We need a spraying drone for contractors who treat orchards, rice and small fields where a tractor can't go. It's a battery multirotor that carries 10 litres (10 kg) of spray. The people who fly it own it and pay for every crash, so a damaged arm should come off in the field in about 15 minutes with ordinary hex keys. They run it in rain and spray mist, up to 40 °C. We'd build 400 a year and I want it to cost us under $1,900 each without the battery.

It has to use the pack they already own: 44.4 V, 16 Ah, 190 x 152 x 65 mm, 4 kg. Aim for 14 kg ready to fly with that pack and an empty tank. With a full tank it should hover on 3,100 W, and flat out I want 460 N of lift so it can fight gusts. It should survive a 3 g landing with a full tank. Spray lines run at up to 3.5 bar. A tank should be sprayed out in under 5 minutes, over a strip at least 3 m wide. Ready to fly, it can't be more than 2.4 m across in any direction, because they launch from a trailer. Packed, it goes in a crate 850 x 850 mm and 650 mm high inside; loose bits can lie beside it.

We're a small metal and plastics shop with two fitters. We can't work carbon fibre, and at 400 a year we can't pay for big hardened tools. Buy in whatever is sold ready made.

## Design

**What 10 litres asks of the craft**

My mass estimate is rotors 2.4 kg, outer arms 3.8, centre frame 2.9, landing gear and booms 1.2, tank 1.1, pump and hoses 0.6, battery 4.0: 16.0 kg. That is over the 14 kg aim, so I size everything for 26.0 kg full.

- Hover: 26.0 x 9.81 = 255 N.
- Full throttle: 460 N, 1.8 times the weight.
- Landing at 3 g: 765 N on the skids. Tank, liquid, pump and battery make 465 N of it.

**Rotors, and how they pack**

| Choice | Option | At the brief's limits | Result |
|---|---|---|---|
| Rotor count | Six | 674 mm rotors, about 190 mm apart, fill a 2.4 m circle with 2.14 m² | 7% more hover power, two more arms to repair |
| | Four | 882 mm rotors give 2.44 m² | chosen |
| Arms | Fixed | motors 955 mm apart, 1,043 mm over the pods | misses the 850 mm crate |
| | Fold down | pods hang to 430 - 375 - 44 = 11 mm from the floor | hit the skid ends |
| | Fold sideways | about 745 x 765 mm over the folded blades | chosen |
| Shells | Injection moulded | large hardened tools | too dear at 400 a year |
| | Vacuum formed | simple raised tools | chosen |

Four rotors cost redundancy: if one motor stops, the craft comes down. So the flight controller keeps it inside a fence, on ground clear of people. The fence's margin is still missing: how far the craft drifts in a fall has to be worked out.

Each rotor hovers at 64 N. An 838 mm disc (0.552 m²) needs 457 W of ideal power in the thin air at 40 °C. With 70% rotor and 88% drive efficiency assumed, four draw 4 x 457 / (0.70 x 0.88) = 2,970 W. A 762 mm rotor would need 3,260 W there and miss the limit by 160 W. With the motors on a 1,350 mm diagonal, 117 mm stays between neighbouring tips.

**Direct drive**

At 115 N and 3,700 rpm, in air at 40 °C, a rotor needs 1,106 / 0.70 = 1,580 W, or 4.1 N·m; in hover it needs about 2.3 N·m. The bought windings and magnets give 4.3 N·m peak (45 A at 100 rpm/V) and 2.5 N·m rated, so there is no gearbox. Two 6001 bearings carry a 12 mm shaft.

Two blades per rotor pivot between aluminium plates. A 111 g blade with its centre 177 mm from the shaft pulls 0.111 x 388² x 0.177 = 3.0 kN. They are glass-filled PBT, because nylon softens when wet.

**Arms that fold without a loose hinge**

The arm is 30 x 1 mm 7075-T6 tube. At the outer clamp the bending is 115 N x 0.53 m = 61 N·m, or 95 MPa. The peg hole just inside the fold joint may see about 240 MPa at its edge, still under half of yield. Carbon of the same size would save about 240 g in all, but we can't work it.

The fold sits 300 mm from the middle. A 5 mm pin guides it, and an M45 x 1.5 sleeve screws across the hinge. Full thrust puts 43 N·m there, about 2 kN in the sleeve, or 7 MPa on average over its thinnest ring. Six turns free it; it then slides back and stays on the arm. An O-ring brakes it against running back. Moulded jaws hold the folded arm.

**Frame, tank and landing gear**

Two 2 mm plates, 40 mm apart, hold each arm in two split clamps. The clamp screws are reached through holes in the top plate.

The tank hangs directly on the four legs, so its 465 N goes to the skids without crossing the plates. A cross screw pins each of its rings. The legs are 18 x 1 mm tube, splayed 20°. With all 765 N coming from above and the skids free to slide, each leg sees 65 N x 380 mm = 25 N·m at its socket's mouth, or 115 MPa in 6061-T6. The screw hole 10 mm further up, inside the socket, may see about 210 MPa at its edge, close to the alloy's 240 MPa yield.

The battery is strapped in a drained well on the tank. With its plug out and its straps open it lifts over the well's edge and slides out over the tail.

**Getting spray out from between the rotors**

The booms run sideways below the gap between the discs, so no nozzle lies under one. The nozzles stand 391 and 908 mm from the centreline. At 3 bar, four tips at 0.6 L/min give 2.4 L/min and empty 10 L in 4.2 minutes. Each boom pulls out of a socket for packing.

**Materials and processes at 400 a year**

| Pieces | Material | Process and what it asks |
|---|---|---|
| Centre plates | 7075-T6 | laser cut; flat |
| Arm tubes, booms | 7075-T6 | sawn and drilled; straight |
| Legs, rails, skids, boom sockets | 6061-T6 | sawn; drilled where keyed or pinned |
| Fold halves, propeller hubs and caps | 7075-T6 | turned or milled |
| Lock sleeve, clamps, pods, motor base, bell, spacers, leg sockets, clips, mast foot | 6061-T6 | turned or milled |
| Motor shaft; pivot bushes | stainless 420; 303 | turned; shaft hardened and ground |
| Blades | PBT-GF30 | injection moulded; drafted root |
| Tube tees, arm holders | PA6-GF30 | injection moulded; like halves share a mould |
| Canopy, belly | ASA | vacuum formed; tapered sides |
| Tank | HDPE | rotationally moulded; 3 mm wall, round edges |
| Pump bracket; mast | 5052-H32; 6061-T4 | laser cut and bent; tube bent once |
| Battery tray | phenolic laminate | routed |
| Skid pads, seals, battery mat | foam | cut from tube or sheet |
| Thermal pads | silicone | cut from sheet |
| Power board, motor controllers | FR4 | soldered, varnished |

**Bought parts, leads and hoses**

Bought: windings and magnets, bearings, pump, flow meter, nozzles, flight electronics, connectors, fuses, tank necks and screws.

Each arm's two supply leads and signal lead run inside the tube, with slack for the fold. The arm plugs are rated 60 A against 45 A peak. Ahead of each arm's socket a 60 A fuse is soldered to the power board, rated for 75 V against the full pack's 50.4 V. The controllers limit the current, but not in a short ahead of them, which could start a fire. A blown fuse is changed at the bench. The suction hose is 12 mm and the pressure hoses 8 mm, with push-in ports where a boom or the tank comes off.

**Building it and mending it**

The arms are built on the bench, each with its motor and controller. They are laid in the lower clamp halves, then the caps, top plate, belly, legs and booms follow. The tank goes in with its pump already fitted, then hoses, propellers, canopy and battery.

To change an arm, unplug the battery, take off the canopy (four screws), slacken four clamp screws, remove one peg screw, pull the supply and signal plugs, and draw the arm out.

**Check against the brief**

| Target | Verdict |
|---|---|
| 10 L | to be tested; tank volume estimated at 11.4 L |
| 14 kg empty with battery | missed: 16.0 kg estimated; I know no cheap cure, so would 16.5 kg do? |
| Given battery | met for size and voltage: 208 x 168 mm well, 44.4 V system; the pack needs an AS150U plug, and flat out it must give up to 4 x 45 = 180 A: is yours rated for that? |
| 3,100 W hover | to be tested, as both efficiencies are assumed; 2,970 W in air at 40 °C, or 3,050 W if the empty craft grows to 16.5 kg |
| 460 N lift | to be tested; at 40 °C it takes 4.1 of 4.3 N·m, and 3,700 rpm takes 37 V before losses from a 44.4 V pack, where 762 mm rotors would ask 44.8 V |
| 3 g landing | to be tested; legs at 115 MPa, about 210 MPa at a screw hole |
| 3.5 bar | to be tested; hoses rated 10 bar |
| Tank out in 5 minutes | to be tested; 4.2 minutes if the pump holds 3 bar at the tips |
| 3 m strip | to be tested; about 5.4 m in still air from 1 m up, as the nozzles lean 6° outward |
| 2.4 m across | met: 2,188 mm |
| Crate | met: about 745 x 765 x 546 mm, booms out |
| Arm change in 15 minutes | to be tested |
| Rain, mist, 40 °C | to be tested |
| 400 a year | processes chosen for it; capacity to be tested |
| $1,900 | not costed; served by formed shells, metal tube and shared tee moulds |

Weak spots I accept:
- A folded arm comes free at about 22 N at the motor.
- The seals are meant for rain, which is still to be tested, not for a washing jet.

Weak spots that must go:
- Hot blades may flutter from about 4,090 rpm, only 10% above full speed, and a broken one can hit someone. The controllers cap the speed at 3,900 rpm, and a hot spin test must show the blades free of flutter above that cap.
- An arm's fuse must be able to break all that the pack gives in a dead short, or it may go on arcing. That current has to be measured before the fuses are bought.

The spin test, the fuses' breaking current and the fence's margin hold up the release of the model that follows. It has no cure for the weight, which waits for your answer.

design.py (build123d, millimetres) builds the pieces and their assembly, and ends with product, the parts list, where each made piece names the folder of its shop programs. Its other words: bodies: what moves as one, the first standing still; joins: how the copies of a body hold; joints: a tree, each at 0 in the pose drawn; stops: copies that meet at the end of a range; followers: pushed along until they touch; cables: drawn only; order: each copy with the way it comes from, and how far; show: about six seconds of the product at work; limbs: a latch, tab or flap that bends as part of its piece; carries: the load of its use; yearly: how many are made in a year; spec: the ratings, loads, sizes and flows of such a product; drives: what moves each axis; tools: tool points with their payload; balances: it walks, flies, swims or balances. Part 1 of 4:

FILE: design.py
"""Four-rotor crop sprayer, 10 litres: folding arms, direct-driven rotors, underslung tank and two spray booms."""

import functools
import math

from build123d import *


UP = (Align.CENTER, Align.CENTER, Align.MIN)
DOWN = (Align.CENTER, Align.CENTER, Align.MAX)
PITCH = {3: 0.5, 4: 0.7, 5: 0.8}  # ISO metric coarse threads
CLEAR = {3: 3.4, 4: 4.5, 5: 5.5}  # their clearance holes
LEAD_IN, EDGE_BREAK, SLIP = 0.5, 0.3, 0.05  # chamfers, and the play of a slip fit
CROSS_HOLE = 4.1  # close clearance for M4
TUBE_PLAY, PIN_PRESS = 0.1, 0.02  # seats of drawn tube, and holes that keep a dowel


def sin(angle):
    return math.sin(math.radians(angle))


def cos(angle):
    return math.cos(math.radians(angle))


def tan(angle):
    return math.tan(math.radians(angle))


def polar(radius, *angles):
    return [(radius * cos(a), radius * sin(a)) for a in angles]


def corners(x, y):
    return [(x, y), (-x, y), (-x, -y), (x, -y)]


# Arms: X runs out along the arm from the middle of the craft
ARM_Z = 430
ARM_HEADINGS = (45, 135, 225, 315)
MOTOR_R = 675
ARM_D, ARM_WALL = 30, 1
ARM_SEAT = ARM_D + TUBE_PLAY
ARM_START = 75
ARM_LEADS, GRIP_L = [(5, 3, 4), (-5, 3, 4), (0, 9, 2)], 6  # Y, Z and diameter of plus, minus and signal in the tube
GROMMET_SLIT = 0.2  # leads are laid into their grommets from the side, with their plugs on
PEG_HOLE = 3.1  # takes the pegs that clock the tubes

PLATE_T, PLATE_GAP = 2, 40
PLATE_END, PLATE_HALF, PLATE_CORNER, PLATE_ROUND = 152, 125, 150, 12
PLATE_BOTTOM, PLATE_TOP = ARM_Z - PLATE_GAP / 2 - PLATE_T, ARM_Z + PLATE_GAP / 2 + PLATE_T
HATCH_D = 110  # opening over the power board
WINDOWS, WINDOW_ROUND = [((0, 0), 64, 64), ((0, 92), 70, 40), ((0, -92), 70, 40), ((-106, 0), 52, 52), ((82, 0), 28, 44)], 12  # lighten the lower plate
CLAMP_RADII = (86, 140)
CLAMP_W, CLAMP_T, CLAMP_GAP, CLAMP_SCREW_Y, CLAMP_ROUND = 48, 10, 1, 19.5, 1.5
CAP_SINK_D, CAP_SINK_L, DECK_SCREW_Y, DECK_THREAD_L = 6.2, 12, 12.5, 7
KEY_HOLE = 6.5  # in the top plate over each clamp screw, so that an arm comes out with only the canopy off
ARM_PEG_R = CLAMP_RADII[0]  # a screw through the top plate clocks each arm in its inner clamp, where the tube carries no bending
DOWEL_D, DOWEL_L = 3, 8  # ISO 2338

# Fold joint: X = 0 is the face on which the halves meet. The sleeve is a union nut: its lip bears behind the fork's collar and its thread draws the tongue home
FOLD_R, FOLD_ANGLE = 300, 130
FOLD_SHANK_D, FOLD_LAND_D, FOLD_BORE, FOLD_FLOOR = 34, 43.2, 20, 18  # the lands pass under the sleeve's thread
FORK_L, COLLAR_L, TONGUE_L = 78, 18, 46
FOLD_SOCKET = ARM_D + 0.15  # bond line
FOLD_THREAD, FOLD_PITCH, FOLD_THREAD_FROM, FOLD_THREAD_TO, THREAD_CHAMFER = 45, 1.5, 17, 26, 0.8  # M45 x 1.5
PIN_Y, PIN_D, PIN_L, LUG_R, PIN_SPOT_D = 14.5, 5, 22, 5, 7  # ISO 8734, a slip fit all through, kept by a set screw
SLOT_W, TONGUE_W, NOTCH_Y, NOTCH_ROUND = 12, 11.9, 6, 2.1
SLOT_DEPTH = round((FOLD_LAND_D / 2 - PIN_Y) * tan(FOLD_ANGLE / 2), 1)  # its floor stops the folded arm
NOSE_MOUTH, FACE_MOUTH = 2, 1  # chamfers on which the leads slide
FORK_MOUTH_END, TONGUE_MOUTH_END = 35, 53  # degrees from the pin, where those of the stop faces run out into slot and notches
FORK_PEG_X, TONGUE_PEG_X = -74, 38  # the head of the first stops the open sleeve
SLEEVE_D, SLEEVE_BORE, SLEEVE_LIP, SLEEVE_LIP_D = 49, FOLD_THREAD - FOLD_PITCH, 6, FOLD_SHANK_D + 0.2
SLEEVE_BACK, SLEEVE_RELIEF = -COLLAR_L - SLEEVE_LIP, 3
BRAKE_BORE, BRAKE_CORD, BRAKE_GROOVE_D, BRAKE_GROOVE_W, BRAKE_X = 33.5, 2, FOLD_SHANK_D + 3.2, 2.6, SLEEVE_BACK + 2.5  # an O-ring in the lip keeps the sleeve from running back
SLEEVE_FLUTES, FLUTE_D, FLUTE_DEPTH, FLUTE_L = 12, 12, 0.8, 30

# Arm holder: a stalk on the inner tube, whose jaws snap round the folded outer tube
HOLDER_R, HOLDER_CATCH = 212, 110  # along the arm, and along the folded tube from the joint's face
HOLDER_W, HOLDER_WALL, HOLDER_RIB, HOLDER_RIB_H, HOLDER_DRAFT = 16, 3.5, 2.5, 6, 1
HOLDER_MOUTH, HOLDER_LIP, HOLDER_FLARE = 27, 7, 35  # the jaws free at about 75 N, which is 22 N at the motor
HOLDER_SLIT, HOLDER_SCREW, HOLDER_EAR = 2, 21, 9
JAW_GAP, JAW_SPINE, JAW_DRAFT = 2, 4.5, 3  # the jaws stand side by side, so that the halves of the mould pass each other

# Motor pod: Z = 0 is the arm's axis
POD_D, POD_BOTTOM, POD_TOP, POD_WALL, POD_DECK = 88, -18, 20, 2.5, 4
NECK_ROOT, NECK_END, NECK_D, NECK_W, NECK_EAR, NECK_BLEND = -45, -70, 36, 52, 7, 8.5
NECK_CABLE_D, NECK_SLIT, NECK_SLIT_END = 22, 1.2, -48
PINCH_X, PINCH_Y, PINCH_SPOT, POD_PEG_X = -62, 20.5, 8, -56
COVER_T, COVER_SEAT, COVER_D, COVER_SCREW_R, COVER_BOSS_R, COVER_BOSS_BLEND = 4, 85, 84.8, 38.5, 3.5, 5.5
SEAL_BORE, SEAL_CORD, SEAL_GROOVE_D, SEAL_GROOVE_W, SEAL_Z = 82, 1.5, COVER_SEAT - 2.4, 2, 2.2  # O-ring in the cover's rim
COVER_SCREWS, COVER_THREAD_L = polar(COVER_SCREW_R, 45, 135, 225, 315), 8
SINK_D, SINK_H, PAD_T, PAD_NOTCH = 54, 2, 1, 10  # the cover's raised middle cools the controller
PAD_FITTED = 0.8  # washers under the board leave the pad squeezed by a fifth
ESC_D, ESC_FLATS, BOARD_T, BOARD_HOLE = 80, 68, 1.6, 3.2
ESC_SCREWS = [(-22.5, 0), (22.5, 0)]
SINK_Z = POD_BOTTOM + COVER_T + SINK_H
ESC_Z = SINK_Z + PAD_FITTED
ESC_PLUS, ESC_MINUS, ESC_SIGNAL, ESC_LEAD_HOLE = (-33.5, 5), (-33.5, -5), (-16.5, -22.5), 2.8
PHASES, PHASE_HOLE, PHASE_LEAD = [(-12, 30.5), (0, 30.5), (12, 30.5)], 5.5, 3.2  # sockets of the three motor leads, whose plugs pass the holes
BULLET_D, BULLET_BODY, BULLET_SOCKET_L, BULLET_GRIP, BULLET_PLUG_L = 3.5, 4.5, 7, 5.5, 4
PHASE_WAYS = [(x, -y) for x, y in PHASES]  # they cross the pod, so that the cover can hang on them
LED_X, LED_D, LED_HOLE, DRAIN_D = 34, 5, 6.5, 2
LED_LEADS, LED_LEAD_HOLE = (-1.27, 1.27), 0.9

# Motor 8120: Z = 0 is the top of the pod
MOTOR_H, BASE_T = 36, 2
PILOT_D, PILOT_H, PILOT_SEAT = 34, 1.5, 34.05
MOTOR_SCREWS, MOTOR_SCREW_DEPTH = polar(20.5, 45, 135, 225, 315), 10
BASE_VENTS, BASE_VENT_D = polar(24.5, 0, 90, 180, 270), 16  # they break out of the hub under the stator, so that air passes and water runs off
BEARING_BORE, BEARING_D, BEARING_W = 12, 28, 8  # 6001-2RS
BEARING_LIP, BEARING_LIP_D, SPACER_L, SPACER_D = 2, 24, 11, 27.9
SHAFT_SPACER_D, SHAFT_SPACER_BORE = 16, BEARING_BORE + 0.1  # between the inner rings
UPPER_BEARING_Z = -PILOT_H + BEARING_W + SPACER_L
NOSE_Z = UPPER_BEARING_Z + BEARING_W
HUB_TOP = NOSE_Z + BEARING_LIP
STATOR_D, STATOR_BORE, STATOR_H, STATOR_SLOTS, STATOR_SHOULDER, COIL_OVERHANG = 81, 50, 20, 36, 54, 3
STATOR_SEAT, STATOR_Z = STATOR_BORE - 0.04, HUB_TOP - STATOR_H
RING_BORE, RING_Z, MAGNETS, MAGNET_W, AIR_GAP = 85.4, 7, 42, 5, 0.4  # the cooling air passes under the ring
BELL_RIM, BELL_SPIGOT, BELL_BOSS_D, BELL_BOSS_H, BELL_NOSE_D, BELL_CHAMFER = 2, 2.5, 38, 7.5, 16, 1
BELL_SEAT = RING_BORE - SLIP
BELL_WINDOWS, WINDOW_D = polar(30, *range(0, 360, 60)), 18
SHAFT_HEAD_D, SHAFT_HEAD_H, SHAFT_PRESS, SHAFT_SHORT, SHAFT_THREAD_L = 18, 2.5, 0.03, 0.5, 12

# Propeller 33 x 10: Z = 0 is the top of the motor
PROP_D, PROP_PITCH = 838, 254
PIVOT_R, ROOT_R, ROOT_T, ROOT_L, ROOT_BORE, ROOT_DRAFT = 35, 20, 6, 14, 14.1, 1  # the eye bears nearly twice the 3.0 kN of full speed
CUFF_END, CUFF_W, CUFF_T = 48, 12, 3  # the root runs out inside the blade
HUB_R, HUB_EAR_R, HUB_T, HUB_CAP_T, HUB_BORE, HUB_CAP_BORE = 21, 12, 7.5, 4, SHAFT_HEAD_D + SLIP, 10
HUB_SCREWS = polar(14, 45, 135, 225, 315)
HUB_BOSS = PIVOT_R - ROOT_R - 0.3  # its faces stop the folding blades
WASHER_T, WASHER_D, WASHER_BORE, BUSH_D, BUSH_BORE = 1, 24, 14.5, 14, 5.1
WAVE_D, WAVE_BORE, WAVE_T, WAVE_H = 21, 14.2, 0.25, 0.8  # 1.1 high when free; it lies under the blade, so lift never flattens it
HUB_H = HUB_T + WAVE_H + ROOT_T + 2 * WASHER_T
BLADE_Z = HUB_H - WASHER_T - ROOT_T / 2
TRAILING_EDGE, CAMBER = 0.6, 0.03
# distance from the pivot, chord, thickness, share of the chord ahead of the pivot line, share of the true pitch angle
# The thickness should keep flutter above 4090 rpm even in the heat; the widest chord lets the folded blades lie side by side
BLADE = [(11, 35, 5.5, 0.46, 0), (28, 39, 5.7, 0.44, 0.09), (48, 48, 6, 0.38, 0.5), (80, 62, 6.5, 0.34, 0.88), (113, 69, 6.5, 0.33, 1),
         (163, 65, 5.6, 0.34, 1), (218, 56, 4.6, 0.35, 1), (273, 47, 3.6, 0.36, 1), (323, 38.5, 2.75, 0.36, 1), (361, 31, 2.1, 0.34, 1),
         (PROP_D / 2 - PIVOT_R, 21, 1.65, 0.2, 1)]
ROTOR_HEADINGS = (-28, 20, -28, 62)  # clear of the neighbouring arm as it folds
PARK_ANGLE = 104  # of the hub to its arm, for the folded blades to lie along it

# Shells, vacuum formed. Each flank is a cubic curve through its first and last row, drawn toward the two between;
# a row: distance from the seam, nose, tail, half width, distance of the corner faces, corner radius
SHELL_SHEET, SEAM_LAP, SEAM_INSET = 2, 2.4, 2.2  # each shell passes the seam by the lap, the canopy outside, so that water runs off
FLANK_WALL, LAND_WALL, FLOOR_WALL = 1.4, 1.8, 1.7  # what forming leaves of the sheet
SHELL_RIM = (-SEAM_LAP, 196, 170, 138, 161, 40)
CANOPY = [SHELL_RIM, (42, 192, 167, 135, 158, 40), (70, 142, 160, 116, 138, 52), (72, 26, 58, 27, 37, 15)]
BELLY_POST_L, CANOPY_POST_L = 25, 30
BELLY_DEPTH = ARM_Z - PLATE_BOTTOM + BELLY_POST_L + FLOOR_WALL
BELLY = [(-SEAM_LAP, *(size - SEAM_INSET for size in SHELL_RIM[1:])), (26, 193, 167, 135, 158, 39), (46.5, 184, 164, 132, 155, 39), (BELLY_DEPTH, 152, 140, 110, 130, 32)]
CANOPY_POSTS, BELLY_POSTS = corners(45, 88), corners(100, 45)
CANOPY_LAND = PLATE_TOP - ARM_Z + CANOPY_POST_L + LAND_WALL
DIMPLE_R, DIMPLE_FLARE = 5, 45
ARM_PORT, MAST_PORT, LEG_PORT, PORT_START, PORT_L = 36, 18, 30, 180, 40
SEAM_PORTS = [*((heading, ARM_PORT) for heading in ARM_HEADINGS), (0, MAST_PORT)]
GROMMET_D, GROMMET_LIP, GROMMET_FROM, GROMMET_TO, GROMMET_SQUEEZE = 41, 2, 156.5, 161, 0.6  # the groove takes both walls of the lap
MAST_GROMMET_FROM, MAST_GROMMET_TO = 166, 170
COLLAR_D, COLLAR_BORE, COLLAR_FROM, COLLAR_TO = 32, 25.5, 16, 38  # foam round the leg sockets, where they pass the belly
INLET_SEAL_D, INLET_SEAL_T, INLET_SEAL_GRIP, INLET_SEAL_ROUND = 46, 3, 2.6, 1  # foam round the battery socket
BELLY_DRAIN_D, SHELL_WASHER_T = 3, 0.8

# Landing gear
GEAR_D, GEAR_WALL = 18, 1
SKID_L, SKID_Y, PAD_D, PAD_BORE, PAD_L = 520, 252, 30, 17, 160
SKID_Z = PAD_D / 2
LEG_X, LEG_SPLAY = 67, 20
LEG_REACH = (PLATE_BOTTOM - SKID_Z) / cos(LEG_SPLAY)  # from the skid's axis to the lower plate
LEG_TOP_Y = SKID_Y - LEG_REACH * sin(LEG_SPLAY)
SOCKET_D, SOCKET_L, SOCKET_FLOOR, SOCKET_SEAT, SOCKET_SCREW = 26, 38, 12, GEAR_D + TUBE_PLAY, 28
SOCKET_DOWEL_X, SOCKET_DOWEL_DEPTH, SOCKET_SPOT_D, SOCKET_SPOT = 8, 5, 8, 1
RAIL_AT = 117  # up the leg from the skid
TEE_RUN, TEE_BRANCH, TEE_STOP, TEE_WALL, TEE_GAP = 46, 36, 11, 3, 0.8
TEE_BOSS, TEE_BOSS_D, TEE_BOSS_H, TEE_PILOT, TEE_DRAFT, PIN_DRAFT = 15.5, 9, 10, 3.3, 1, 0.6  # for 4.2 thread-forming screws
KNOB_D, KNOB_H, KNOB_HOLE, KNOB_AT, KNOB_DRAFT = 5, 2.5, 5.2, 24, 1  # knobs in the tees key the rails against the weight of the booms
LEG_L = LEG_REACH - SOCKET_FLOOR - TEE_STOP
RAIL_L = 2 * (LEG_X - TEE_STOP)
CLIP_WALL, CLIP_W, CLIP_SLIT, CLIP_EAR, CLIP_SCREW, CLIP_NOSE, CLIP_BLEND = 3, 14, 1.5, 3.5, 19, 6, 3.5

BOOM_D, BOOM_WALL, BOOM_REACH, BOOM_RISE = 16, 1, 715, 6
BOOM_START, BOOM_SOCKET_END, BOOM_SEAT = 30, 95, BOOM_D + TUBE_PLAY  # each boom pulls out of a socket, for transport
BUTTON_AT, BUTTON_D, BUTTON_STAND, BUTTON_LEAF = 78, 5, 3, (32, 6, 0.5)  # a snap button keeps it in and aims the nozzles
NOZZLES_AT, BOOM_TIE_AT, NOZZLE_OFFSET = (180, 700), 385, 19
PORT_REACH, PORT_DEPTH = 20, 14  # push-in ports for 8 mm hose
HOSE_D, HOSE_BORE, HOSE_BEND, SUCTION_D, SUCTION_BORE, SUCTION_BEND = 8, 6, 30, 12, 8, 35

# Tank, rotationally moulded
TANK_WALL, TANK_TOP, TANK_KEEL, TANK_CREASE, TANK_ROUND = 3, 282, 120, 210, 16
TANK_END, TANK_END_Z, TANK_SIDE_X = 184, 172, 72
TANK_LEAN, TANK_BILGE, TANK_RAKE, TANK_CORNER = 14, 53, 52, 33
INSERT_D, INSERT_L, INSERT_FLANGE_D, INSERT_FLANGE, INSERT_THREAD = 10, 13, 18, 2, 10  # spin-welded; what is screwed on bears on the flange of its blind brass thread M4
CLIP_BACK = GEAR_D / 2 + CLIP_WALL  # from the leg's axis to the face of the insert
TANK_HALF = SKID_Y - (TANK_CREASE - SKID_Z) * tan(LEG_SPLAY) - (CLIP_BACK + INSERT_FLANGE) / cos(LEG_SPLAY)
TANK_CLIP_AT = 245  # up the leg from the skid
CLIP_LUG, CLIP_BOSS, CLIP_ROOT = 5, 14, 2.1  # a cross screw pins each clip to its leg
PROW_NOSE, PROW_CHIN, PROW_RAKE, PROW_HALF, PROW_TIP, PROW_FLARE, PROW_BLUNT, PROW_ROUND = -284, 252, 56, 50, 22, 20, 50, 10
PROW_ROOT = -125
FILLER_X, FILLER_D, FILLER_H, FILLER_PITCH, FILLER_CAP_D = -236, 60, 28, 6, 72  # canister neck DIN 61
OUTLET_X, OUTLET_D, OUTLET_H, OUTLET_PITCH, OUTLET_CAP_D = -84, 45, 30, 4, 53  # canister neck DIN 45
NECK_FLANGE, NECK_FLANGE_T, NECK_RIM, CAP_H, CAP_TOP = 5, 3, 4.5, 20, 4  # the necks are spin-welded in
WELL_L, WELL_W, WELL_Z, WELL_DRAFT, WELL_CORNER, WELL_ROUND = 208, 168, 251, 8, 16, 6  # takes the battery
GUTTER_W = 24  # drains the well over the tail of the tank
TRAY_L, TRAY_W, TRAY_T, TRAY_SCREWS, TRAY_ROUND = 194, 152, 3, corners(85, 58), 10
TRAY_Z, TRAY_SINK = WELL_Z + INSERT_FLANGE, 9  # ISO 10642 M4
MAT_T, MAT_Z, MAT_HOLE = 2, TRAY_Z + TRAY_T, 10  # keeps the battery from sliding, and off the heads of the screws
BATTERY = (190, 152, 65)
BATTERY_Z = MAT_Z + MAT_T
STRAP_X, STRAP_W, STRAP_T = 65, 20, 1.2

# Pump and meter, in line beside the keel: the suction hose makes a loop, so that it pulls out of the elbow and the outlet cap unscrews by hand
ELBOW_DROP, ELBOW_REACH = 16.5, 27
PIPE_Y, PIPE_Z = 2 * SUCTION_BEND, TANK_KEEL - OUTLET_H - CAP_TOP - ELBOW_DROP
SUCTION_TURN = -130  # where the loop's bend begins
PUMP_X, PUMP_D, PUMP_HEAD, PUMP_L, PUMP_PORTS, PUMP_BASE = -2, 50, 22, 123, 38, 27
PUMP_SCREWS = [(x, y) for x in (-19, 19) for y in (-30, -70)]
METER_X, METER_D, METER_PORTS = 66, 30, 24
METER_SCREWS = [(0, -19), (0, 19)]
SPLITTER_X = 104
BRACKET_T, BRACKET_BEND, BRACKET_K = 2, 2, 0.38
BRACKET_FROM, BRACKET_TO, BRACKET_FOOT, BRACKET_HALF, BRACKET_ROUND = -32, 82, 22, 30, 4
BRACKET_WINGS = [(PUMP_X, 50, PIPE_Y - 23), (METER_X, 20, PIPE_Y + 26)]  # place, width and reach
KEEL_SCREWS = [(x, y) for x in (BRACKET_FROM - 15, BRACKET_TO + 15) for y in (-20, 20)]

# Mast and avionics
MAST_D, MAST_WALL, MAST_X, MAST_START, MAST_BEND, MAST_TOP = 8, 1, 197, 134, 24, 530
FOOT_X, FOOT_D, FOOT_H, FOOT_THREAD_L, FOOT_SEAT = 142, 16, 32, 10, MAST_D + TUBE_PLAY
ANTENNA_LEAD, ANTENNA_LEAD_OFFSET, MAST_TIES = 3, 6, (465, 505)  # the lead is tied to the outside of the mast
ANTENNA_D, ANTENNA_H, ANTENNA_SOCKET = 48, 16, 8
PDB_SIDE, PDB_ROUND, PDB_POST_L = 84, 4, 6  # the board's edges face the arms
PDB_SCREWS = corners(36, 36)
PDB_Z = PLATE_BOTTOM + PLATE_T + PDB_POST_L
PDB_PLUS, PDB_MINUS = polar(11, 45, 225)
PDB_ARM_SOCKET, PDB_SIGNAL, PDB_LEAD_HOLE = 34, (34, 19), 5
PDB_ARM_FUSE, FUSE = 18.5, (11, 7, 5)  # between the battery's pads and each arm's socket
XT60_PINS, XT60_HOLE = [(26.5, -3.6), (26.5, 3.6)], 2.7
PDB_CONTROL, PDB_PUMP, PDB_MODULE = (-15, 15), (15, -22), (26, -15)
FULL_VOLTS, MOTOR_AMPS = 50.4, 45  # a full battery, and the peak draw of one rotor
INLET_X, INLET_POST_Y, INLET_POST_L, INLET_HOLE, INLET_PORT, INLET_POLES = 118, 20, 15, 25, 36, 5.5
INLET_BODY, INLET_ROUND = (16, 30), 2
LOOM_AT, LOOM_HOLE, LOOM_LEADS = (110, -64), 14, [(2, 0, 4.5), (-2.5, 0, 2.5)]  # X, Y and diameter of the leads to pump and meter
FOAM, FOAM_T, FOAM_ROUND = (30, 20), 2, 2
CONTROLLER, CONTROLLER_AT = (64, 44, 16), (-96, 0)
MODULE, MODULE_AT = (36, 50, 14), (94, 0)
RECEIVER, RECEIVER_AT = (40, 26, 10), (0, -84)


def bore(d, depth):
    """A plain hole that goes down from each of the present locations."""
    Cylinder(d / 2, depth, align=DOWN, mode=Mode.SUBTRACT)


def tapped(d, depth):
    """A blind thread that goes down from each of the present locations; the tap drill runs three pitches further."""
    bore(d, depth)
    bore(d - PITCH[d], depth + 3 * PITCH[d])


def rod(d, start, end, mode=Mode.ADD, axis="Z"):
    """A round step on an axis of the piece."""
    with BuildSketch({"X": Plane.YZ, "Y": Plane.ZX, "Z": Plane.XY}[axis].offset(start)) as section:
        Circle(d / 2)
    extrude(section.sketch, amount=end - start, mode=mode)


def rims(part, *circles, axis="Z"):
    """The round edges about an axis, each given by its diameter and its place."""
    k = "XYZ".index(axis)
    return [e for e in part.edges().filter_by(GeomType.CIRCLE) for d, at in circles
            if abs(e.radius - d / 2) < 1e-3 and (e.arc_center - Vector(*(at * (i == k) for i in range(3)))).length < 1e-3]


def on_arms(*spots):
    """Places given along and across one arm, on all four."""
    return [(x * cos(a) - y * sin(a), x * sin(a) + y * cos(a)) for a in ARM_HEADINGS for x, y in spots]


CLAMP_SCREWS, DECK_SCREWS = (on_arms(*[(r, s * y) for r in CLAMP_RADII for s in (-1, 1)]) for y in (CLAMP_SCREW_Y, DECK_SCREW_Y))
ARM_PEGS = on_arms((ARM_PEG_R, 0))
LEG_TOPS = [(s * x, -s * LEG_TOP_Y) for s in (1, -1) for x in (-LEG_X, LEG_X)]
LEG_DOWELS = [(x - math.copysign(SOCKET_DOWEL_X, y), y) for x, y in LEG_TOPS]
PDB_POSTS = on_arms(PDB_SCREWS[0])
INLET_POSTS = [(INLET_X, -INLET_POST_Y), (INLET_X, INLET_POST_Y)]


# ---------------------------------------------------------------- centre frame

def octagon(nose, tail, half, corner, radius):
    """The plan of plates and shells: its corner faces stand square to the arms."""
    reach, shift = corner * math.sqrt(2), max(tail - nose, 0) / 2
    side = [(tail, reach - tail + shift), (reach - half + shift, half), (half - reach + shift, half), (-nose, reach - nose - shift)]
    with BuildSketch() as plan:
        Polygon(*side, *[(x, -y) for x, y in reversed(side)], align=None)
        fillet(plan.vertices(), radius)
    return plan.sketch


def centre_plate(holes, windows=()):
    with BuildPart() as plate:
        with BuildSketch():
            add(octagon(PLATE_END, PLATE_END, PLATE_HALF, PLATE_CORNER, PLATE_ROUND))
            for spot, length, width in windows:
                with Locations(spot):
                    RectangleRounded(length, width, WINDOW_ROUND, mode=Mode.SUBTRACT)
        extrude(amount=PLATE_T)
        for d, spots in holes.items():
            with Locations(*spots):
                Hole(d / 2)
    return plate.part


def make_lower_plate():
    return centre_plate({CLEAR[3]: CLAMP_SCREWS + PDB_POSTS + BELLY_POSTS + INLET_POSTS, CLEAR[4]: [(FOOT_X, 0)], CLEAR[5]: LEG_TOPS, PEG_HOLE: LEG_DOWELS,
                         INLET_HOLE: [(INLET_X, 0)], LOOM_HOLE: [LOOM_AT]}, WINDOWS)


def make_top_plate():
    return centre_plate({CLEAR[3]: DECK_SCREWS + ARM_PEGS + CANOPY_POSTS, CLEAR[4]: [(FOOT_X, 0)], CLEAR[5]: LEG_TOPS, HATCH_D: [(0, 0)], KEY_HOLE: CLAMP_SCREWS})


def clamp_outline():
    """Half of a split clamp; the arm runs along Z, and the face that lies on the plate looks to -Y."""
    with BuildSketch() as outline:
        with Locations((0, -CLAMP_GAP / 2)):
            RectangleRounded(CLAMP_W, (PLATE_GAP - CLAMP_GAP) / 2, CLAMP_ROUND, align=(Align.CENTER, Align.MAX))
        Circle(ARM_D / 2, mode=Mode.SUBTRACT)
        fillet(outline.vertices().group_by(Axis.Y)[-1].filter_by_position(Axis.X, -ARM_D / 2, ARM_D / 2), LEAD_IN)
    return outline.sketch


def make_arm_saddle():
    with BuildPart() as saddle:
        extrude(clamp_outline(), amount=CLAMP_T / 2, both=True)
        with Locations(Plane.XZ.offset(PLATE_GAP / 2)):
            with Locations((-CLAMP_SCREW_Y, 0), (CLAMP_SCREW_Y, 0)):
                Hole(3 / 2)  # M3, used from both sides
    return saddle.part


def make_arm_cap():
    with BuildPart() as cap:
        extrude(clamp_outline(), amount=CLAMP_T / 2, both=True)
        with Locations(Plane.XZ.offset(PLATE_GAP / 2)):
            Hole(3 / 2)  # M3 for the peg screw
            with Locations((-CLAMP_SCREW_Y, 0), (CLAMP_SCREW_Y, 0)):
                CounterBoreHole(CLEAR[3] / 2, CAP_SINK_D / 2, CAP_SINK_L)
            with Locations((-DECK_SCREW_Y, 0), (DECK_SCREW_Y, 0)):
                tapped(3, DECK_THREAD_L)
    return cap.part


def make_power_board():
    with BuildPart() as board:
        with BuildSketch():
            RectangleRounded(PDB_SIDE, PDB_SIDE, PDB_ROUND)
            with Locations(*PDB_SCREWS):
                Circle(BOARD_HOLE / 2, mode=Mode.SUBTRACT)
            with Locations(PDB_PLUS, PDB_MINUS):
                Circle(PDB_LEAD_HOLE / 2, mode=Mode.SUBTRACT)
            with PolarLocations(0, 4):
                with Locations(*XT60_PINS):
                    Circle(XT60_HOLE / 2, mode=Mode.SUBTRACT)
        extrude(amount=BOARD_T)
    return board.part


def make_foam_pad():
    with BuildPart() as pad:
        with BuildSketch():
            RectangleRounded(*FOAM, FOAM_ROUND)
        extrude(amount=FOAM_T)
    return pad.part


def make_mast_foot():
    with BuildPart() as foot:
        rod(FOOT_D, 0, FOOT_H)
        chamfer(foot.edges().filter_by(GeomType.CIRCLE), LEAD_IN)
        with Locations(Plane.XY.rotated((180, 0, 0))):
            tapped(4, FOOT_THREAD_L)
        with Locations((0, 0, FOOT_H)):
            bore(4, FOOT_H - PLATE_GAP / 2)  # M4 for the set screw
        with Locations(Plane.YZ.offset(FOOT_D)):
            with Locations((0, PLATE_GAP / 2)):
                bore(FOOT_SEAT, 2 * FOOT_D)
    return foot.part


def hose(points, d, inside, bend):
    """A tube along straight runs and round bends."""
    with BuildPart() as tube:
        with BuildLine() as path:
            FilletPolyline(*points, radius=bend) if len(points) > 2 else Line(*points)
        with BuildSketch(Plane(points[0], z_dir=Vector(points[1]) - Vector(points[0]))):
            Circle(d / 2)
            Circle(inside / 2, mode=Mode.SUBTRACT)
        sweep(path=path.wire())
    return tube.part


def make_mast():
    return hose([(MAST_START, 0, 0), (MAST_X, 0, 0), (MAST_X, 0, MAST_TOP - ARM_Z)], MAST_D, MAST_D - 2 * MAST_WALL, MAST_BEND)


# ---------------------------------------------------------------- shells

def shell_body(rows, wall=0.0, steps=12):
    """The solid that a shell encloses, or with wall the room inside it."""
    sections = []
    for k in range(steps + 1):
        t, u = k / steps, 1 - k / steps
        z, *sizes = [u ** 3 * a + 3 * u * u * t * b + 3 * u * t * t * c + t ** 3 * d for a, b, c, d in zip(*rows)]
        rise, _, _, spread, *_ = [u * u * (b - a) + 2 * u * t * (c - b) + t * t * (d - c) for a, b, c, d in zip(*rows)]
        lean = math.atan2(-spread, rise)
        sink = 0 if k == 0 else wall if k == steps else wall * math.sin(lean)
        sections.append(Pos(0, 0, z - sink) * octagon(*(size - wall * math.cos(lean) for size in sizes)))
    with BuildPart() as body:
        loft(sections)
    return body.part


@functools.cache
def canopy_body(inside=False):
    wall = LAND_WALL if inside else 0
    radius = DIMPLE_R + wall * tan(45 - DIMPLE_FLARE / 2)
    with BuildPart() as body:
        add(shell_body(CANOPY, FLANK_WALL if inside else 0))
        with Locations(*[(x, y, CANOPY_LAND - wall) for x, y in CANOPY_POSTS]):  # lands for the screws
            Cone(radius, radius + 25 * tan(DIMPLE_FLARE), 25, align=UP, mode=Mode.SUBTRACT)
    return body.part


def seam_ports():
    """Half of each opening for the arms and the mast."""
    for heading, d in SEAM_PORTS:
        with Locations(Plane(*polar(PORT_START, heading), z_dir=(cos(heading), sin(heading), 0))):
            bore(d, PORT_L)


def make_canopy():
    with BuildPart() as canopy:
        add(canopy_body())
        add(canopy_body(inside=True), mode=Mode.SUBTRACT)
        seam_ports()
        with Locations(*CANOPY_POSTS):
            Hole(CLEAR[3] / 2)
    return canopy.part


# the openings of the belly's floor: a place outside it, with Z outward, and a diameter
FLOOR_PORTS = [*((Plane((x, y, BELLY_DEPTH + 5), z_dir=(0, 0, 1)), d) for (x, y), d in
                 [*((spot, CLEAR[3]) for spot in BELLY_POSTS), ((INLET_X, 0), INLET_PORT), ((LOOM_AT[0], -LOOM_AT[1]), LOOM_HOLE), ((0, 0), BELLY_DRAIN_D)]),
               *((Plane((x, y, ARM_Z - PLATE_BOTTOM), z_dir=(0, math.copysign(sin(LEG_SPLAY), y), cos(LEG_SPLAY))).offset(SOCKET_L), LEG_PORT) for x, y in LEG_TOPS)]
FLOOR_PORT_L = 34


def belly_room():
    with BuildPart() as room:
        add(shell_body(BELLY, FLANK_WALL))
        split(bisect_by=Plane.XY.offset(BELLY_DEPTH - FLOOR_WALL), keep=Keep.BOTTOM)
    return room.part


def make_belly():
    """As it is formed, floor up; in the craft it hangs turned over about X."""
    with BuildPart() as belly:
        add(shell_body(BELLY))
        add(belly_room(), mode=Mode.SUBTRACT)
        seam_ports()
        for place, d in FLOOR_PORTS:
            with Locations(place):
                bore(d, FLOOR_PORT_L)
    return belly.part


def make_leg_collar():
    return tube(COLLAR_D, (COLLAR_D - COLLAR_BORE) / 2, COLLAR_TO - COLLAR_FROM)


def make_inlet_seal():
    with BuildPart() as seal:
        with BuildSketch():
            Circle(INLET_SEAL_D / 2)
            RectangleRounded(*(size - INLET_SEAL_GRIP for size in INLET_BODY), INLET_SEAL_ROUND, mode=Mode.SUBTRACT)
        extrude(amount=INLET_SEAL_T)
    return seal.part


# ---------------------------------------------------------------- arms

def tube(d, wall, length, pegs=(), cross=()):
    """Along X from 0; pegs: (x, diameter) of holes in the upper wall; cross: (x, diameter, turn about X) of holes through both."""
    with BuildPart() as piece:
        rod(d, 0, length, axis="X")
        rod(d - 2 * wall, 0, length, Mode.SUBTRACT, "X")
        for x, size in pegs:
            with Locations((x, 0, d)):
                bore(size, d)
        for x, size, turn in cross:
            with Locations(Pos(x, 0, 0) * Rot(turn, 0, 0)):
                Hole(size / 2)
    return piece.part


INNER_L = FOLD_R - FOLD_FLOOR - ARM_START
INNER_PEGS = [(ARM_PEG_R - ARM_START, PEG_HOLE), (FOLD_R + FORK_PEG_X - ARM_START, PEG_HOLE)]
OUTER_START = FOLD_R + FOLD_FLOOR
OUTER_L = MOTOR_R + NECK_ROOT - OUTER_START
OUTER_PEGS = [(TONGUE_PEG_X - FOLD_FLOOR, PEG_HOLE), (MOTOR_R + POD_PEG_X - OUTER_START, PEG_HOLE)]


def make_inner_tube():
    return tube(ARM_D, ARM_WALL, INNER_L, INNER_PEGS)


def make_outer_tube():
    return tube(ARM_D, ARM_WALL, OUTER_L, OUTER_PEGS)


def stop_face(way, mouth_end):
    """Cuts the end of a fold half back to X = 0, all but its knuckle, and chamfers the bore there; way is the side on which the knuckle stands."""
    with BuildSketch(Plane.YZ) as face:
        with Locations((PIN_Y - LUG_R, 0)):
            Rectangle(SLEEVE_D, SLEEVE_D, align=(Align.MAX, Align.CENTER))
    with BuildSketch(Plane.XY.rotated((mouth_end, 0, 0))) as corner:
        Polygon((0, FOLD_BORE / 2 + FACE_MOUTH), (0, FOLD_BORE / 2 - 1), (-way * (FACE_MOUTH + 1), FOLD_BORE / 2 - 1), align=None)
    extrude(face.sketch, amount=way * LUG_R, mode=Mode.SUBTRACT)
    revolve(corner.sketch, Axis.X, 360 - 2 * mouth_end, mode=Mode.SUBTRACT)


def make_fold_fork():
    with BuildPart() as fork:
        rod(FOLD_SHANK_D, -FORK_L, -COLLAR_L, axis="X")
        rod(FOLD_LAND_D, -COLLAR_L, LUG_R, axis="X")
        rod(FOLD_BORE, -FORK_L, LUG_R, Mode.SUBTRACT, "X")
        rod(FOLD_SOCKET, -FORK_L, -FOLD_FLOOR, Mode.SUBTRACT, "X")
        chamfer(rims(fork, (FOLD_SHANK_D, -FORK_L), (FOLD_SOCKET, -FORK_L), (FOLD_LAND_D, -COLLAR_L), axis="X"), LEAD_IN)
        chamfer(rims(fork, (FOLD_BORE, -FOLD_FLOOR), axis="X"), FACE_MOUTH)
        stop_face(1, FORK_MOUTH_END)
        with BuildSketch(Plane.YZ.offset(-SLOT_DEPTH)):  # slot for the tongue
            Rectangle(SLEEVE_D, SLOT_W, align=(Align.MIN, Align.CENTER))
        extrude(amount=SLOT_DEPTH + LUG_R, mode=Mode.SUBTRACT)
        with Locations((0, PIN_Y, SLEEVE_D / 2)):
            bore(PIN_SPOT_D, (SLEEVE_D - PIN_L) / 2)
            Hole((PIN_D + SLIP) / 2)
        with Locations((FORK_PEG_X, 0, FOLD_SHANK_D)):
            bore(3, FOLD_SHANK_D)
    return fork.part


def tongue_notches():
    """Room for the lugs of the fork, seen along the arm."""
    with BuildSketch() as notches:
        with Locations((NOTCH_Y, TONGUE_W / 2)):
            RectangleRounded(SLEEVE_D, SLEEVE_D, NOTCH_ROUND, align=Align.MIN)
        mirror(about=Plane.XZ)
    return notches.sketch


PIN_SCREW = Plane((0, FOLD_LAND_D / 2, 0), z_dir=(0, 1, 0))


def make_fold_tongue():
    notches = tongue_notches()
    with BuildPart() as tongue:
        rod(FOLD_LAND_D, -LUG_R, FOLD_THREAD_FROM, axis="X")
        rod(FOLD_THREAD, FOLD_THREAD_FROM, FOLD_THREAD_TO, axis="X")
        rod(FOLD_SHANK_D, FOLD_THREAD_TO, TONGUE_L, axis="X")
        rod(FOLD_BORE, -LUG_R, TONGUE_L, Mode.SUBTRACT, "X")
        rod(FOLD_SOCKET, FOLD_FLOOR, TONGUE_L, Mode.SUBTRACT, "X")
        chamfer(rims(tongue, (FOLD_SHANK_D, TONGUE_L), (FOLD_SOCKET, TONGUE_L), axis="X"), LEAD_IN)
        chamfer(rims(tongue, (FOLD_THREAD, FOLD_THREAD_FROM), (FOLD_THREAD, FOLD_THREAD_TO), axis="X"), THREAD_CHAMFER)
        chamfer(rims(tongue, (FOLD_BORE, FOLD_FLOOR), axis="X"), FACE_MOUTH)
        chamfer(rims(tongue, (FOLD_BORE, -LUG_R), axis="X"), NOSE_MOUTH)
        stop_face(-1, TONGUE_MOUTH_END)
        extrude(Plane.YZ.offset(-LUG_R) * notches, amount=SLOT_DEPTH + LUG_R, dir=(1, 0, 0), mode=Mode.SUBTRACT)
        with Locations((0, PIN_Y, 0)):
            Hole((PIN_D + SLIP) / 2)
        with Locations(PIN_SCREW):
            bore(3, FOLD_LAND_D / 2 - PIN_Y)
        with Locations((TONGUE_PEG_X, 0, FOLD_SHANK_D)):
            bore(3, FOLD_SHANK_D)
    return tongue.part


FLUTE_R = SLEEVE_D / 2 + FLUTE_D / 2 - FLUTE_DEPTH
RELIEF_D = FOLD_THREAD + 0.3


def make_lock_sleeve():
    """Six turns take it off the tongue; it then slides back along the fork, clear of the hinge."""
    with BuildPart() as sleeve:
        rod(SLEEVE_D, SLEEVE_BACK, FOLD_THREAD_TO)
        Hole(SLEEVE_LIP_D / 2)
        rod(SLEEVE_BORE, -COLLAR_L, FOLD_THREAD_TO, Mode.SUBTRACT)
        rod(FOLD_THREAD, FOLD_THREAD_FROM, FOLD_THREAD_TO, Mode.SUBTRACT)
        rod(RELIEF_D, FOLD_THREAD_FROM - SLEEVE_RELIEF, FOLD_THREAD_FROM, Mode.SUBTRACT)
        rod(BRAKE_GROOVE_D, BRAKE_X - BRAKE_GROOVE_W / 2, BRAKE_X + BRAKE_GROOVE_W / 2, Mode.SUBTRACT)
        chamfer(rims(sleeve, (SLEEVE_D, SLEEVE_BACK), (SLEEVE_D, FOLD_THREAD_TO), (SLEEVE_LIP_D, -COLLAR_L)), LEAD_IN)
        with Locations((0, 0, SLEEVE_BACK + FLUTE_L)):
            with PolarLocations(FLUTE_R, SLEEVE_FLUTES):
                bore(FLUTE_D, FLUTE_L)
    return sleeve.part


# On the holder, X runs along the inner tube; in JAWS the folded tube runs along Y, and X looks out of the jaws
JAWS = Pos(FOLD_R - HOLDER_R, PIN_Y, 0) * Rot(0, 0, FOLD_ANGLE) * Pos(HOLDER_CATCH, -PIN_Y, 0) * Rot(0, 0, -90)
BOTH_JAWS = [JAWS * Rot(turn, 0, 0) * Pos(0, (HOLDER_W + JAW_GAP) / 2, 0) for turn in (0, 180)]
JAW_R, JAW_END = ARM_D / 2 + HOLDER_WALL, math.degrees(math.asin(HOLDER_MOUTH / ARM_D))
JAW_THROAT, JAW_BACK = polar(ARM_D / 2, JAW_END) + polar(JAW_R, JAW_END)
JAW_TIP = (JAW_THROAT[0] + HOLDER_LIP * cos(HOLDER_FLARE), JAW_THROAT[1] + HOLDER_LIP * sin(HOLDER_FLARE))


def jaw_section():
    """An arc from behind the tube over its top, with a flared lip."""
    with BuildSketch() as jaw:
        Circle(JAW_R)
        Circle(ARM_D / 2, mode=Mode.SUBTRACT)
        Polygon((0, 0), *polar(2 * JAW_R, JAW_END, 120, 180), align=None, mode=Mode.INTERSECT)
        Polygon(JAW_THROAT, JAW_TIP, (JAW_TIP[0] - 0.5, JAW_TIP[1] + 2), JAW_BACK, align=None)
    return jaw.sketch


def drafted_slab(length, width, height, draft=HOLDER_DRAFT):
    """It tapers up and down from the parting."""
    with BuildPart() as slab:
        with BuildSketch():
            Rectangle(length, width)
        extrude(amount=height, both=True, taper=draft)
    return slab.part


def across_jaw(section):
    """A section drawn out to the width of one jaw."""
    slab = drafted_slab(4 * ARM_D, HOLDER_W, ARM_D, JAW_DRAFT)
    with BuildPart() as jaw:
        extrude(Plane.XZ * section, amount=HOLDER_W, both=True)
        add(slab, mode=Mode.INTERSECT)
    return jaw.part


def holder_room():
    """The seat of the inner tube, with its slit."""
    with BuildPart() as room:
        rod(ARM_D, -HOLDER_W, HOLDER_W, axis="X")
        Box(2 * HOLDER_W, HOLDER_SCREW + HOLDER_EAR, HOLDER_SLIT, align=(Align.CENTER, Align.MAX, Align.CENTER))
    return room.part


def make_arm_holder():
    jaw, room, ring_slab = across_jaw(jaw_section()), holder_room(), drafted_slab(HOLDER_W, 4 * ARM_D, ARM_D)
    ear, spine = drafted_slab(HOLDER_EAR + 1, 2 * TEE_BOSS_D, HOLDER_EAR), drafted_slab(JAW_SPINE, 2 * HOLDER_W + JAW_GAP, HOLDER_RIB_H, JAW_DRAFT)
    half, root = HOLDER_W / 2 - 0.5, JAW_R - 1
    left, end, right = (tuple((JAWS * Pos(-root, y, 0)).position)[:2] for y in (2 * half, 0, -2 * half))
    with BuildPart() as holder:
        rod(2 * JAW_R, -HOLDER_W, HOLDER_W, axis="X")
        add(ring_slab, mode=Mode.INTERSECT)
        with Locations((0, TEE_BOSS_D / 2 - HOLDER_SCREW, 0)):
            add(ear)
        with BuildSketch():  # the stalk: a flat web
            Polygon((-half, root), (half, root), right, left, align=None)
        extrude(amount=HOLDER_WALL / 2, both=True, taper=HOLDER_DRAFT)
        with BuildSketch():  # and its rib
            SlotCenterPoint((end[0] / 2, (root + end[1]) / 2), end, HOLDER_RIB)
        extrude(amount=HOLDER_RIB_H, both=True, taper=HOLDER_DRAFT)
        with Locations(JAWS * Pos(-(ARM_D + JAW_SPINE) / 2, 0, 0)):
            add(spine)
        with Locations(*BOTH_JAWS):
            add(jaw)
        add(room, mode=Mode.SUBTRACT)
        with Locations((0, -HOLDER_SCREW, HOLDER_EAR)):
            bore(CLEAR[4], HOLDER_EAR)
            bore(TEE_PILOT, 2 * HOLDER_EAR)
    return holder.part


def pod_outline():
    with BuildSketch() as outline:
        Circle(POD_D / 2)
        Rectangle(-NECK_END, NECK_W, align=(Align.MAX, Align.CENTER))
        fillet(outline.vertices().filter_by_position(Axis.X, NECK_ROOT, 0), NECK_BLEND)
    return outline.sketch


def pod_pocket():
    with BuildSketch() as pocket:
        Circle(POD_D / 2 - POD_WALL)
        with PolarLocations(COVER_SCREW_R + 5, 4, 45):
            SlotCenterToCenter(10, 2 * COVER_BOSS_R, mode=Mode.SUBTRACT)
        offset(amount=-COVER_BOSS_BLEND)
        offset(amount=COVER_BOSS_BLEND)
    return pocket.sketch


def neck_section():
    """A round clamp with an ear on each side, blended by tangents."""
    reach = math.hypot(NECK_W / 2, NECK_EAR)
    angle = math.degrees(math.atan2(NECK_EAR, NECK_W / 2) + math.acos(NECK_D / 2 / reach))
    (y, z), = polar(NECK_D / 2, angle)
    with BuildSketch() as section:
        Circle(NECK_D / 2)
        Polygon((NECK_W / 2, NECK_EAR), (y, z), (-y, z), (-NECK_W / 2, NECK_EAR), (-NECK_W / 2, -NECK_EAR), (-y, -z), (y, -z), (NECK_W / 2, -NECK_EAR), align=None)
    return section.sketch


def make_motor_pod():
    outline, pocket, section = pod_outline(), pod_pocket(), neck_section()
    with BuildPart() as pod:
        extrude(Pos(0, 0, POD_BOTTOM) * outline, amount=POD_TOP - POD_BOTTOM)
        split(bisect_by=Plane.YZ.offset(NECK_ROOT))
        extrude(Plane.YZ.offset(NECK_END) * section, amount=NECK_ROOT - NECK_END)
        extrude(Pos(0, 0, POD_BOTTOM) * pocket, amount=POD_TOP - POD_DECK - POD_BOTTOM, dir=(0, 0, 1), mode=Mode.SUBTRACT)
        rod(COVER_SEAT, POD_BOTTOM, POD_BOTTOM + COVER_T, Mode.SUBTRACT)
        rod(PILOT_SEAT, POD_TOP - PILOT_H, POD_TOP, Mode.SUBTRACT)
        rod(BEARING_LIP_D, 0, POD_TOP, Mode.SUBTRACT)
        rod(ARM_SEAT, NECK_END, NECK_ROOT, Mode.SUBTRACT, "X")
        rod(NECK_CABLE_D, NECK_ROOT, -POD_D / 4, Mode.SUBTRACT, "X")
        chamfer(rims(pod, (ARM_SEAT, NECK_END), axis="X") + rims(pod, (COVER_SEAT, POD_BOTTOM)), LEAD_IN)
        with Locations((NECK_SLIT_END, 0, 0)):
            Box(NECK_W, 2 * NECK_W, NECK_SLIT, align=(Align.MAX, Align.CENTER, Align.CENTER), mode=Mode.SUBTRACT)
        with Locations((PINCH_X, -PINCH_Y, POD_TOP), (PINCH_X, PINCH_Y, POD_TOP)):
            bore(PINCH_SPOT, POD_TOP - NECK_EAR)
            bore(CLEAR[4], POD_TOP)
            bore(4, POD_TOP - POD_BOTTOM)
        with Locations((POD_PEG_X, 0, POD_TOP)):
            bore(3, POD_TOP)
        with Locations(*[(x, y, POD_TOP) for x, y in MOTOR_SCREWS]):
            bore(CLEAR[4], POD_DECK)
        with Locations(*[(x, y, POD_TOP) for x, y in PHASE_WAYS]):
            bore(PHASE_HOLE, POD_DECK)
        with Locations(*[Plane((x, y, POD_BOTTOM + COVER_T), z_dir=(0, 0, -1)) for x, y in COVER_SCREWS]):
            tapped(3, COVER_THREAD_L)
    return pod.part


def make_pod_cover():
    with BuildPart() as cover:
        rod(COVER_D, 0, COVER_T)
        rod(SINK_D, COVER_T, COVER_T + SINK_H)
        rod(COVER_D, SEAL_Z - SEAL_GROOVE_W / 2, SEAL_Z + SEAL_GROOVE_W / 2, Mode.SUBTRACT)
        rod(SEAL_GROOVE_D, 0, COVER_T)
        chamfer(rims(cover, (COVER_D, COVER_T), (SINK_D, COVER_T + SINK_H)), EDGE_BREAK)
        with Locations(*COVER_SCREWS):
            Hole(CLEAR[3] / 2)
        with Locations(*ESC_SCREWS):
            Hole(1.5)
        with Locations((LED_X, 0)):
            Hole(LED_HOLE / 2)
        with Locations((-LED_X, 0)):
            Hole(DRAIN_D / 2)
    return cover.part


def make_thermal_pad():
    with BuildPart() as pad:
        with BuildSketch():
            Circle(SINK_D / 2)
            for x, y in ESC_SCREWS:  # room for the washers
                SlotCenterPoint((1.1 * x, y), (x, y), PAD_NOTCH, mode=Mode.SUBTRACT)
        extrude(amount=PAD_T)
    return pad.part


def make_motor_controller():
    with BuildPart() as board:
        with BuildSketch():
            Circle(ESC_D / 2)
            Rectangle(ESC_FLATS, ESC_FLATS, rotation=45, mode=Mode.INTERSECT)
            with Locations(*ESC_SCREWS):
                Circle(BOARD_HOLE / 2, mode=Mode.SUBTRACT)
            with Locations(ESC_PLUS, ESC_MINUS, *PHASES):
                Circle(ESC_LEAD_HOLE / 2, mode=Mode.SUBTRACT)
            with Locations(*[(LED_X + x, 0) for x in LED_LEADS]):
                Circle(LED_LEAD_HOLE / 2, mode=Mode.SUBTRACT)
        extrude(amount=BOARD_T)
    return board.part


# ---------------------------------------------------------------- motor and propeller

def make_motor_base():
    with BuildPart() as base:
        rod(PILOT_D, -PILOT_H, 0)
        rod(POD_D, 0, BASE_T)
        rod(STATOR_SHOULDER, BASE_T, STATOR_Z)
        rod(STATOR_SEAT, STATOR_Z, HUB_TOP)
        rod(BEARING_LIP_D, NOSE_Z, HUB_TOP, Mode.SUBTRACT)
        rod(BEARING_D, -PILOT_H, NOSE_Z, Mode.SUBTRACT)
        chamfer(rims(base, (PILOT_D, -PILOT_H), (BEARING_D, -PILOT_H), (STATOR_SEAT, HUB_TOP), (POD_D, 0)), LEAD_IN)
        with Locations(*[Plane((x, y, 0), z_dir=(0, 0, -1)) for x, y in MOTOR_SCREWS]):
            tapped(4, MOTOR_SCREW_DEPTH)
        with Locations(*[(x, y, HUB_TOP) for x, y in BASE_VENTS]):
            bore(BASE_VENT_D, HUB_TOP - BASE_T)
        with Locations(*PHASE_WAYS):
            Hole(PHASE_HOLE / 2)
    return base.part


def race_spacer(d, inside):
    with BuildPart() as spacer:
        rod(d, 0, SPACER_L)
        rod(inside, 0, SPACER_L, Mode.SUBTRACT)
        chamfer(rims(spacer, *[(size, end) for size in (d, inside) for end in (0, SPACER_L)]), EDGE_BREAK)
    return spacer.part


def make_bearing_spacer():
    return race_spacer(SPACER_D, BEARING_LIP_D)


def make_shaft_spacer():
    return race_spacer(SHAFT_SPACER_D, SHAFT_SPACER_BORE)


SHAFT_END = SHAFT_SHORT - PILOT_H  # short of the lower bearing's face, so that the retainer clamps inner rings, spacer and bell against the head

PRESS_FROM = NOSE_Z + 1


def make_motor_shaft():
    with BuildPart() as shaft:
        rod(BEARING_BORE, SHAFT_END, PRESS_FROM)
        rod(BEARING_BORE + SHAFT_PRESS, PRESS_FROM, MOTOR_H)
        rod(SHAFT_HEAD_D, MOTOR_H, MOTOR_H + SHAFT_HEAD_H)  # takes the lift, and centres the hub
        fillet(rims(shaft, (BEARING_BORE + SHAFT_PRESS, MOTOR_H)), LEAD_IN)
        chamfer(rims(shaft, (BEARING_BORE, SHAFT_END), (SHAFT_HEAD_D, MOTOR_H + SHAFT_HEAD_H)), LEAD_IN)
        with Locations(Plane((0, 0, SHAFT_END), z_dir=(0, 0, -1))):
            tapped(5, SHAFT_THREAD_L)
    return shaft.part


RIM_Z = MOTOR_H - BELL_RIM
WEB_Z = RIM_Z - BELL_SPIGOT
BOSS_Z = MOTOR_H - BELL_BOSS_H


def make_rotor_bell():
    with BuildPart() as bell:
        rod(POD_D, RIM_Z, MOTOR_H)
        rod(BELL_SEAT, WEB_Z, RIM_Z)
        rod(BELL_BOSS_D, BOSS_Z, WEB_Z)
        rod(BELL_NOSE_D, NOSE_Z, BOSS_Z)
        Hole(BEARING_BORE / 2)
        chamfer(rims(bell, (POD_D, MOTOR_H)), BELL_CHAMFER)
        chamfer(rims(bell, (BELL_SEAT, WEB_Z), (BEARING_BORE, MOTOR_H)), LEAD_IN)
        with Locations(*BELL_WINDOWS):
            Hole(WINDOW_D / 2)
        with Locations(*HUB_SCREWS):
            Hole(2)
    return bell.part


def hub_outline():
    (x, y), = polar(1, math.degrees(math.acos((HUB_R - HUB_EAR_R) / PIVOT_R)))
    quarter = [(PIVOT_R + HUB_EAR_R * x, HUB_EAR_R * y), (HUB_R * x, HUB_R * y)]
    half = quarter + [(-x, y) for x, y in reversed(quarter)]
    with BuildSketch() as outline:
        Polygon(*half, *[(x, -y) for x, y in reversed(half)], align=None)
        Circle(HUB_R)
        with Locations((-PIVOT_R, 0), (PIVOT_R, 0)):
            Circle(HUB_EAR_R)
    return outline.sketch


PIVOTS = [(PIVOT_R, 0), (-PIVOT_R, 0)]


def make_prop_hub():
    with BuildPart() as hub:
        extrude(hub_outline(), amount=HUB_H)
        with Locations(*[(s * (HUB_BOSS + HUB_R), 0, HUB_T) for s in (-1, 1)]):
            Box(2 * HUB_R, 2 * HUB_R, HUB_H, align=UP, mode=Mode.SUBTRACT)
        Hole(HUB_BORE / 2)
        chamfer(rims(hub, (HUB_BORE, 0)), LEAD_IN)
        with Locations(*HUB_SCREWS):
            Hole(CLEAR[4] / 2)
        with Locations(*PIVOTS):
            Hole(2.5)
    return hub.part


def make_hub_cap():
    with BuildPart() as cap:
        extrude(hub_outline(), amount=HUB_CAP_T)
        Hole(HUB_CAP_BORE / 2)
        with Locations(*HUB_SCREWS):
            Hole(CLEAR[4] / 2)
        with Locations(*PIVOTS):
            Hole(BUSH_BORE / 2)
    return cap.part


BUSH_L = HUB_H - HUB_T


def make_pivot_bush():
    with BuildPart() as bush:
        rod(BUSH_D, 0, BUSH_L)
        Hole(BUSH_BORE / 2)
        chamfer(rims(bush, (BUSH_D, 0), (BUSH_D, BUSH_L)), EDGE_BREAK)
    return bush.part


def blade_slope(x, share):
    """Rise of the chord: the helix of the propeller's pitch, flattened toward the root."""
    return share * PROP_PITCH / (2 * math.pi * (PIVOT_R + x))


def camber_line(x, chord, ahead, share, c):
    """Y and Z of a section's middle line, at the share c of its chord from the leading edge."""
    slope = blade_slope(x, share)
    y = (ahead - c) * chord / math.hypot(1, slope)
    return y, slope * y + 4 * CAMBER * share * chord * c * (1 - c)


def aerofoil(x, chord, thick, ahead, share):
    """A cambered four-digit section across the blade; its leading edge looks to +Y."""

    def point(c, side):
        form = 2.969 * math.sqrt(c) - 1.26 * c - 3.516 * c ** 2 + 2.843 * c ** 3 - 1.036 * c ** 4
        y, z = camber_line(x, chord, ahead, share, c)
        return x, y, z + side * (form * (thick - 0.3 * TRAILING_EDGE) + c * TRAILING_EDGE) / 2

    steps = [1 - cos(a) for a in range(10, 91, 10)]
    points = [*(point(c, 1) for c in reversed(steps)), point(0, 0), *(point(c, -1) for c in steps)]
    return Face(Wire([Edge.make_spline(points, parameters=list(range(len(points)))), Edge.make_line(points[-1], points[0])]))


def root_section(x, width, thick):
    """Across the root, drafted both ways from the parting."""
    edge = width / 2 - thick / 2 * tan(ROOT_DRAFT)
    half = [(edge, -thick / 2), (width / 2, 0), (edge, thick / 2)]
    return Face(Wire.make_polygon([(x, s * y, s * z) for s in (1, -1) for y, z in half]))


@functools.cache
def make_blade_ccw():
    sections, cuff = [aerofoil(*row) for row in BLADE], [root_section(0, 2 * ROOT_R, ROOT_T), root_section(ROOT_L, 2 * ROOT_R, ROOT_T), root_section(CUFF_END, CUFF_W, CUFF_T)]
    with BuildPart() as blade:
        with BuildSketch():
            Circle(ROOT_R)
        extrude(amount=ROOT_T / 2, both=True, taper=ROOT_DRAFT)
        split(bisect_by=Plane.YZ, keep=Keep.BOTTOM)
        loft(cuff, ruled=True)
        loft(sections)
        Hole(ROOT_BORE / 2)
    return blade.part


def make_blade_cw():
    with BuildPart() as blade:
        add(make_blade_ccw())
        mirror(about=Plane.XZ, mode=Mode.REPLACE)
    return blade.part


# ---------------------------------------------------------------- landing gear and booms

SOCKET_FACE = Plane.XY.rotated((LEG_SPLAY, 0, 0))


def make_leg_socket():
    """The leg runs down -Z; the slanted face through the origin lies under the lower plate."""
    with BuildPart() as socket:
        rod(SOCKET_D, -SOCKET_L, SOCKET_D / 2)
        split(bisect_by=SOCKET_FACE, keep=Keep.BOTTOM)
        rod(SOCKET_SEAT, -SOCKET_L, -SOCKET_FLOOR, Mode.SUBTRACT)
        chamfer(rims(socket, (SOCKET_D, -SOCKET_L), (SOCKET_SEAT, -SOCKET_L)), LEAD_IN)
        with Locations(SOCKET_FACE):
            bore(5, SOCKET_FLOOR + 4)
            with Locations((SOCKET_DOWEL_X, 0)):
                bore(DOWEL_D - PIN_PRESS, SOCKET_DOWEL_DEPTH + 1)
        with Locations(Plane((0, -SOCKET_D / 2, -SOCKET_SCREW), z_dir=(0, -1, 0))):
            bore(SOCKET_SPOT_D, SOCKET_SPOT)
            bore(CROSS_HOLE, SOCKET_D / 2)
            bore(4, SOCKET_D)
    return socket.part


LEG_HOLES = [(KNOB_AT - TEE_STOP, KNOB_HOLE, 0), (TANK_CLIP_AT - TEE_STOP, CROSS_HOLE, 90), (LEG_L + SOCKET_FLOOR - SOCKET_SCREW, CROSS_HOLE, 0)]
RAIL_HOLES = [(KNOB_AT - TEE_STOP, KNOB_HOLE, 90), (RAIL_L / 2, KNOB_HOLE, LEG_SPLAY - BOOM_RISE), (RAIL_L - KNOB_AT + TEE_STOP, KNOB_HOLE, 90)]


def make_leg():
    return tube(GEAR_D, GEAR_WALL, LEG_L, cross=LEG_HOLES)


def make_skid():
    return tube(GEAR_D, GEAR_WALL, SKID_L)


def make_rail():
    return tube(GEAR_D, GEAR_WALL, RAIL_L, cross=RAIL_HOLES)


def make_skid_pad():
    return tube(PAD_D, (PAD_D - PAD_BORE) / 2, PAD_L)


BOOM_PEGS, BOOM_SOCKET_PEGS = [(BUTTON_AT - BOOM_START, BUTTON_D + 0.3)], [(BUTTON_AT - TEE_STOP, BUTTON_D + 0.3)]
BOOM_SOCKET_HOLES = [(KNOB_AT - TEE_STOP, KNOB_HOLE, 0)]
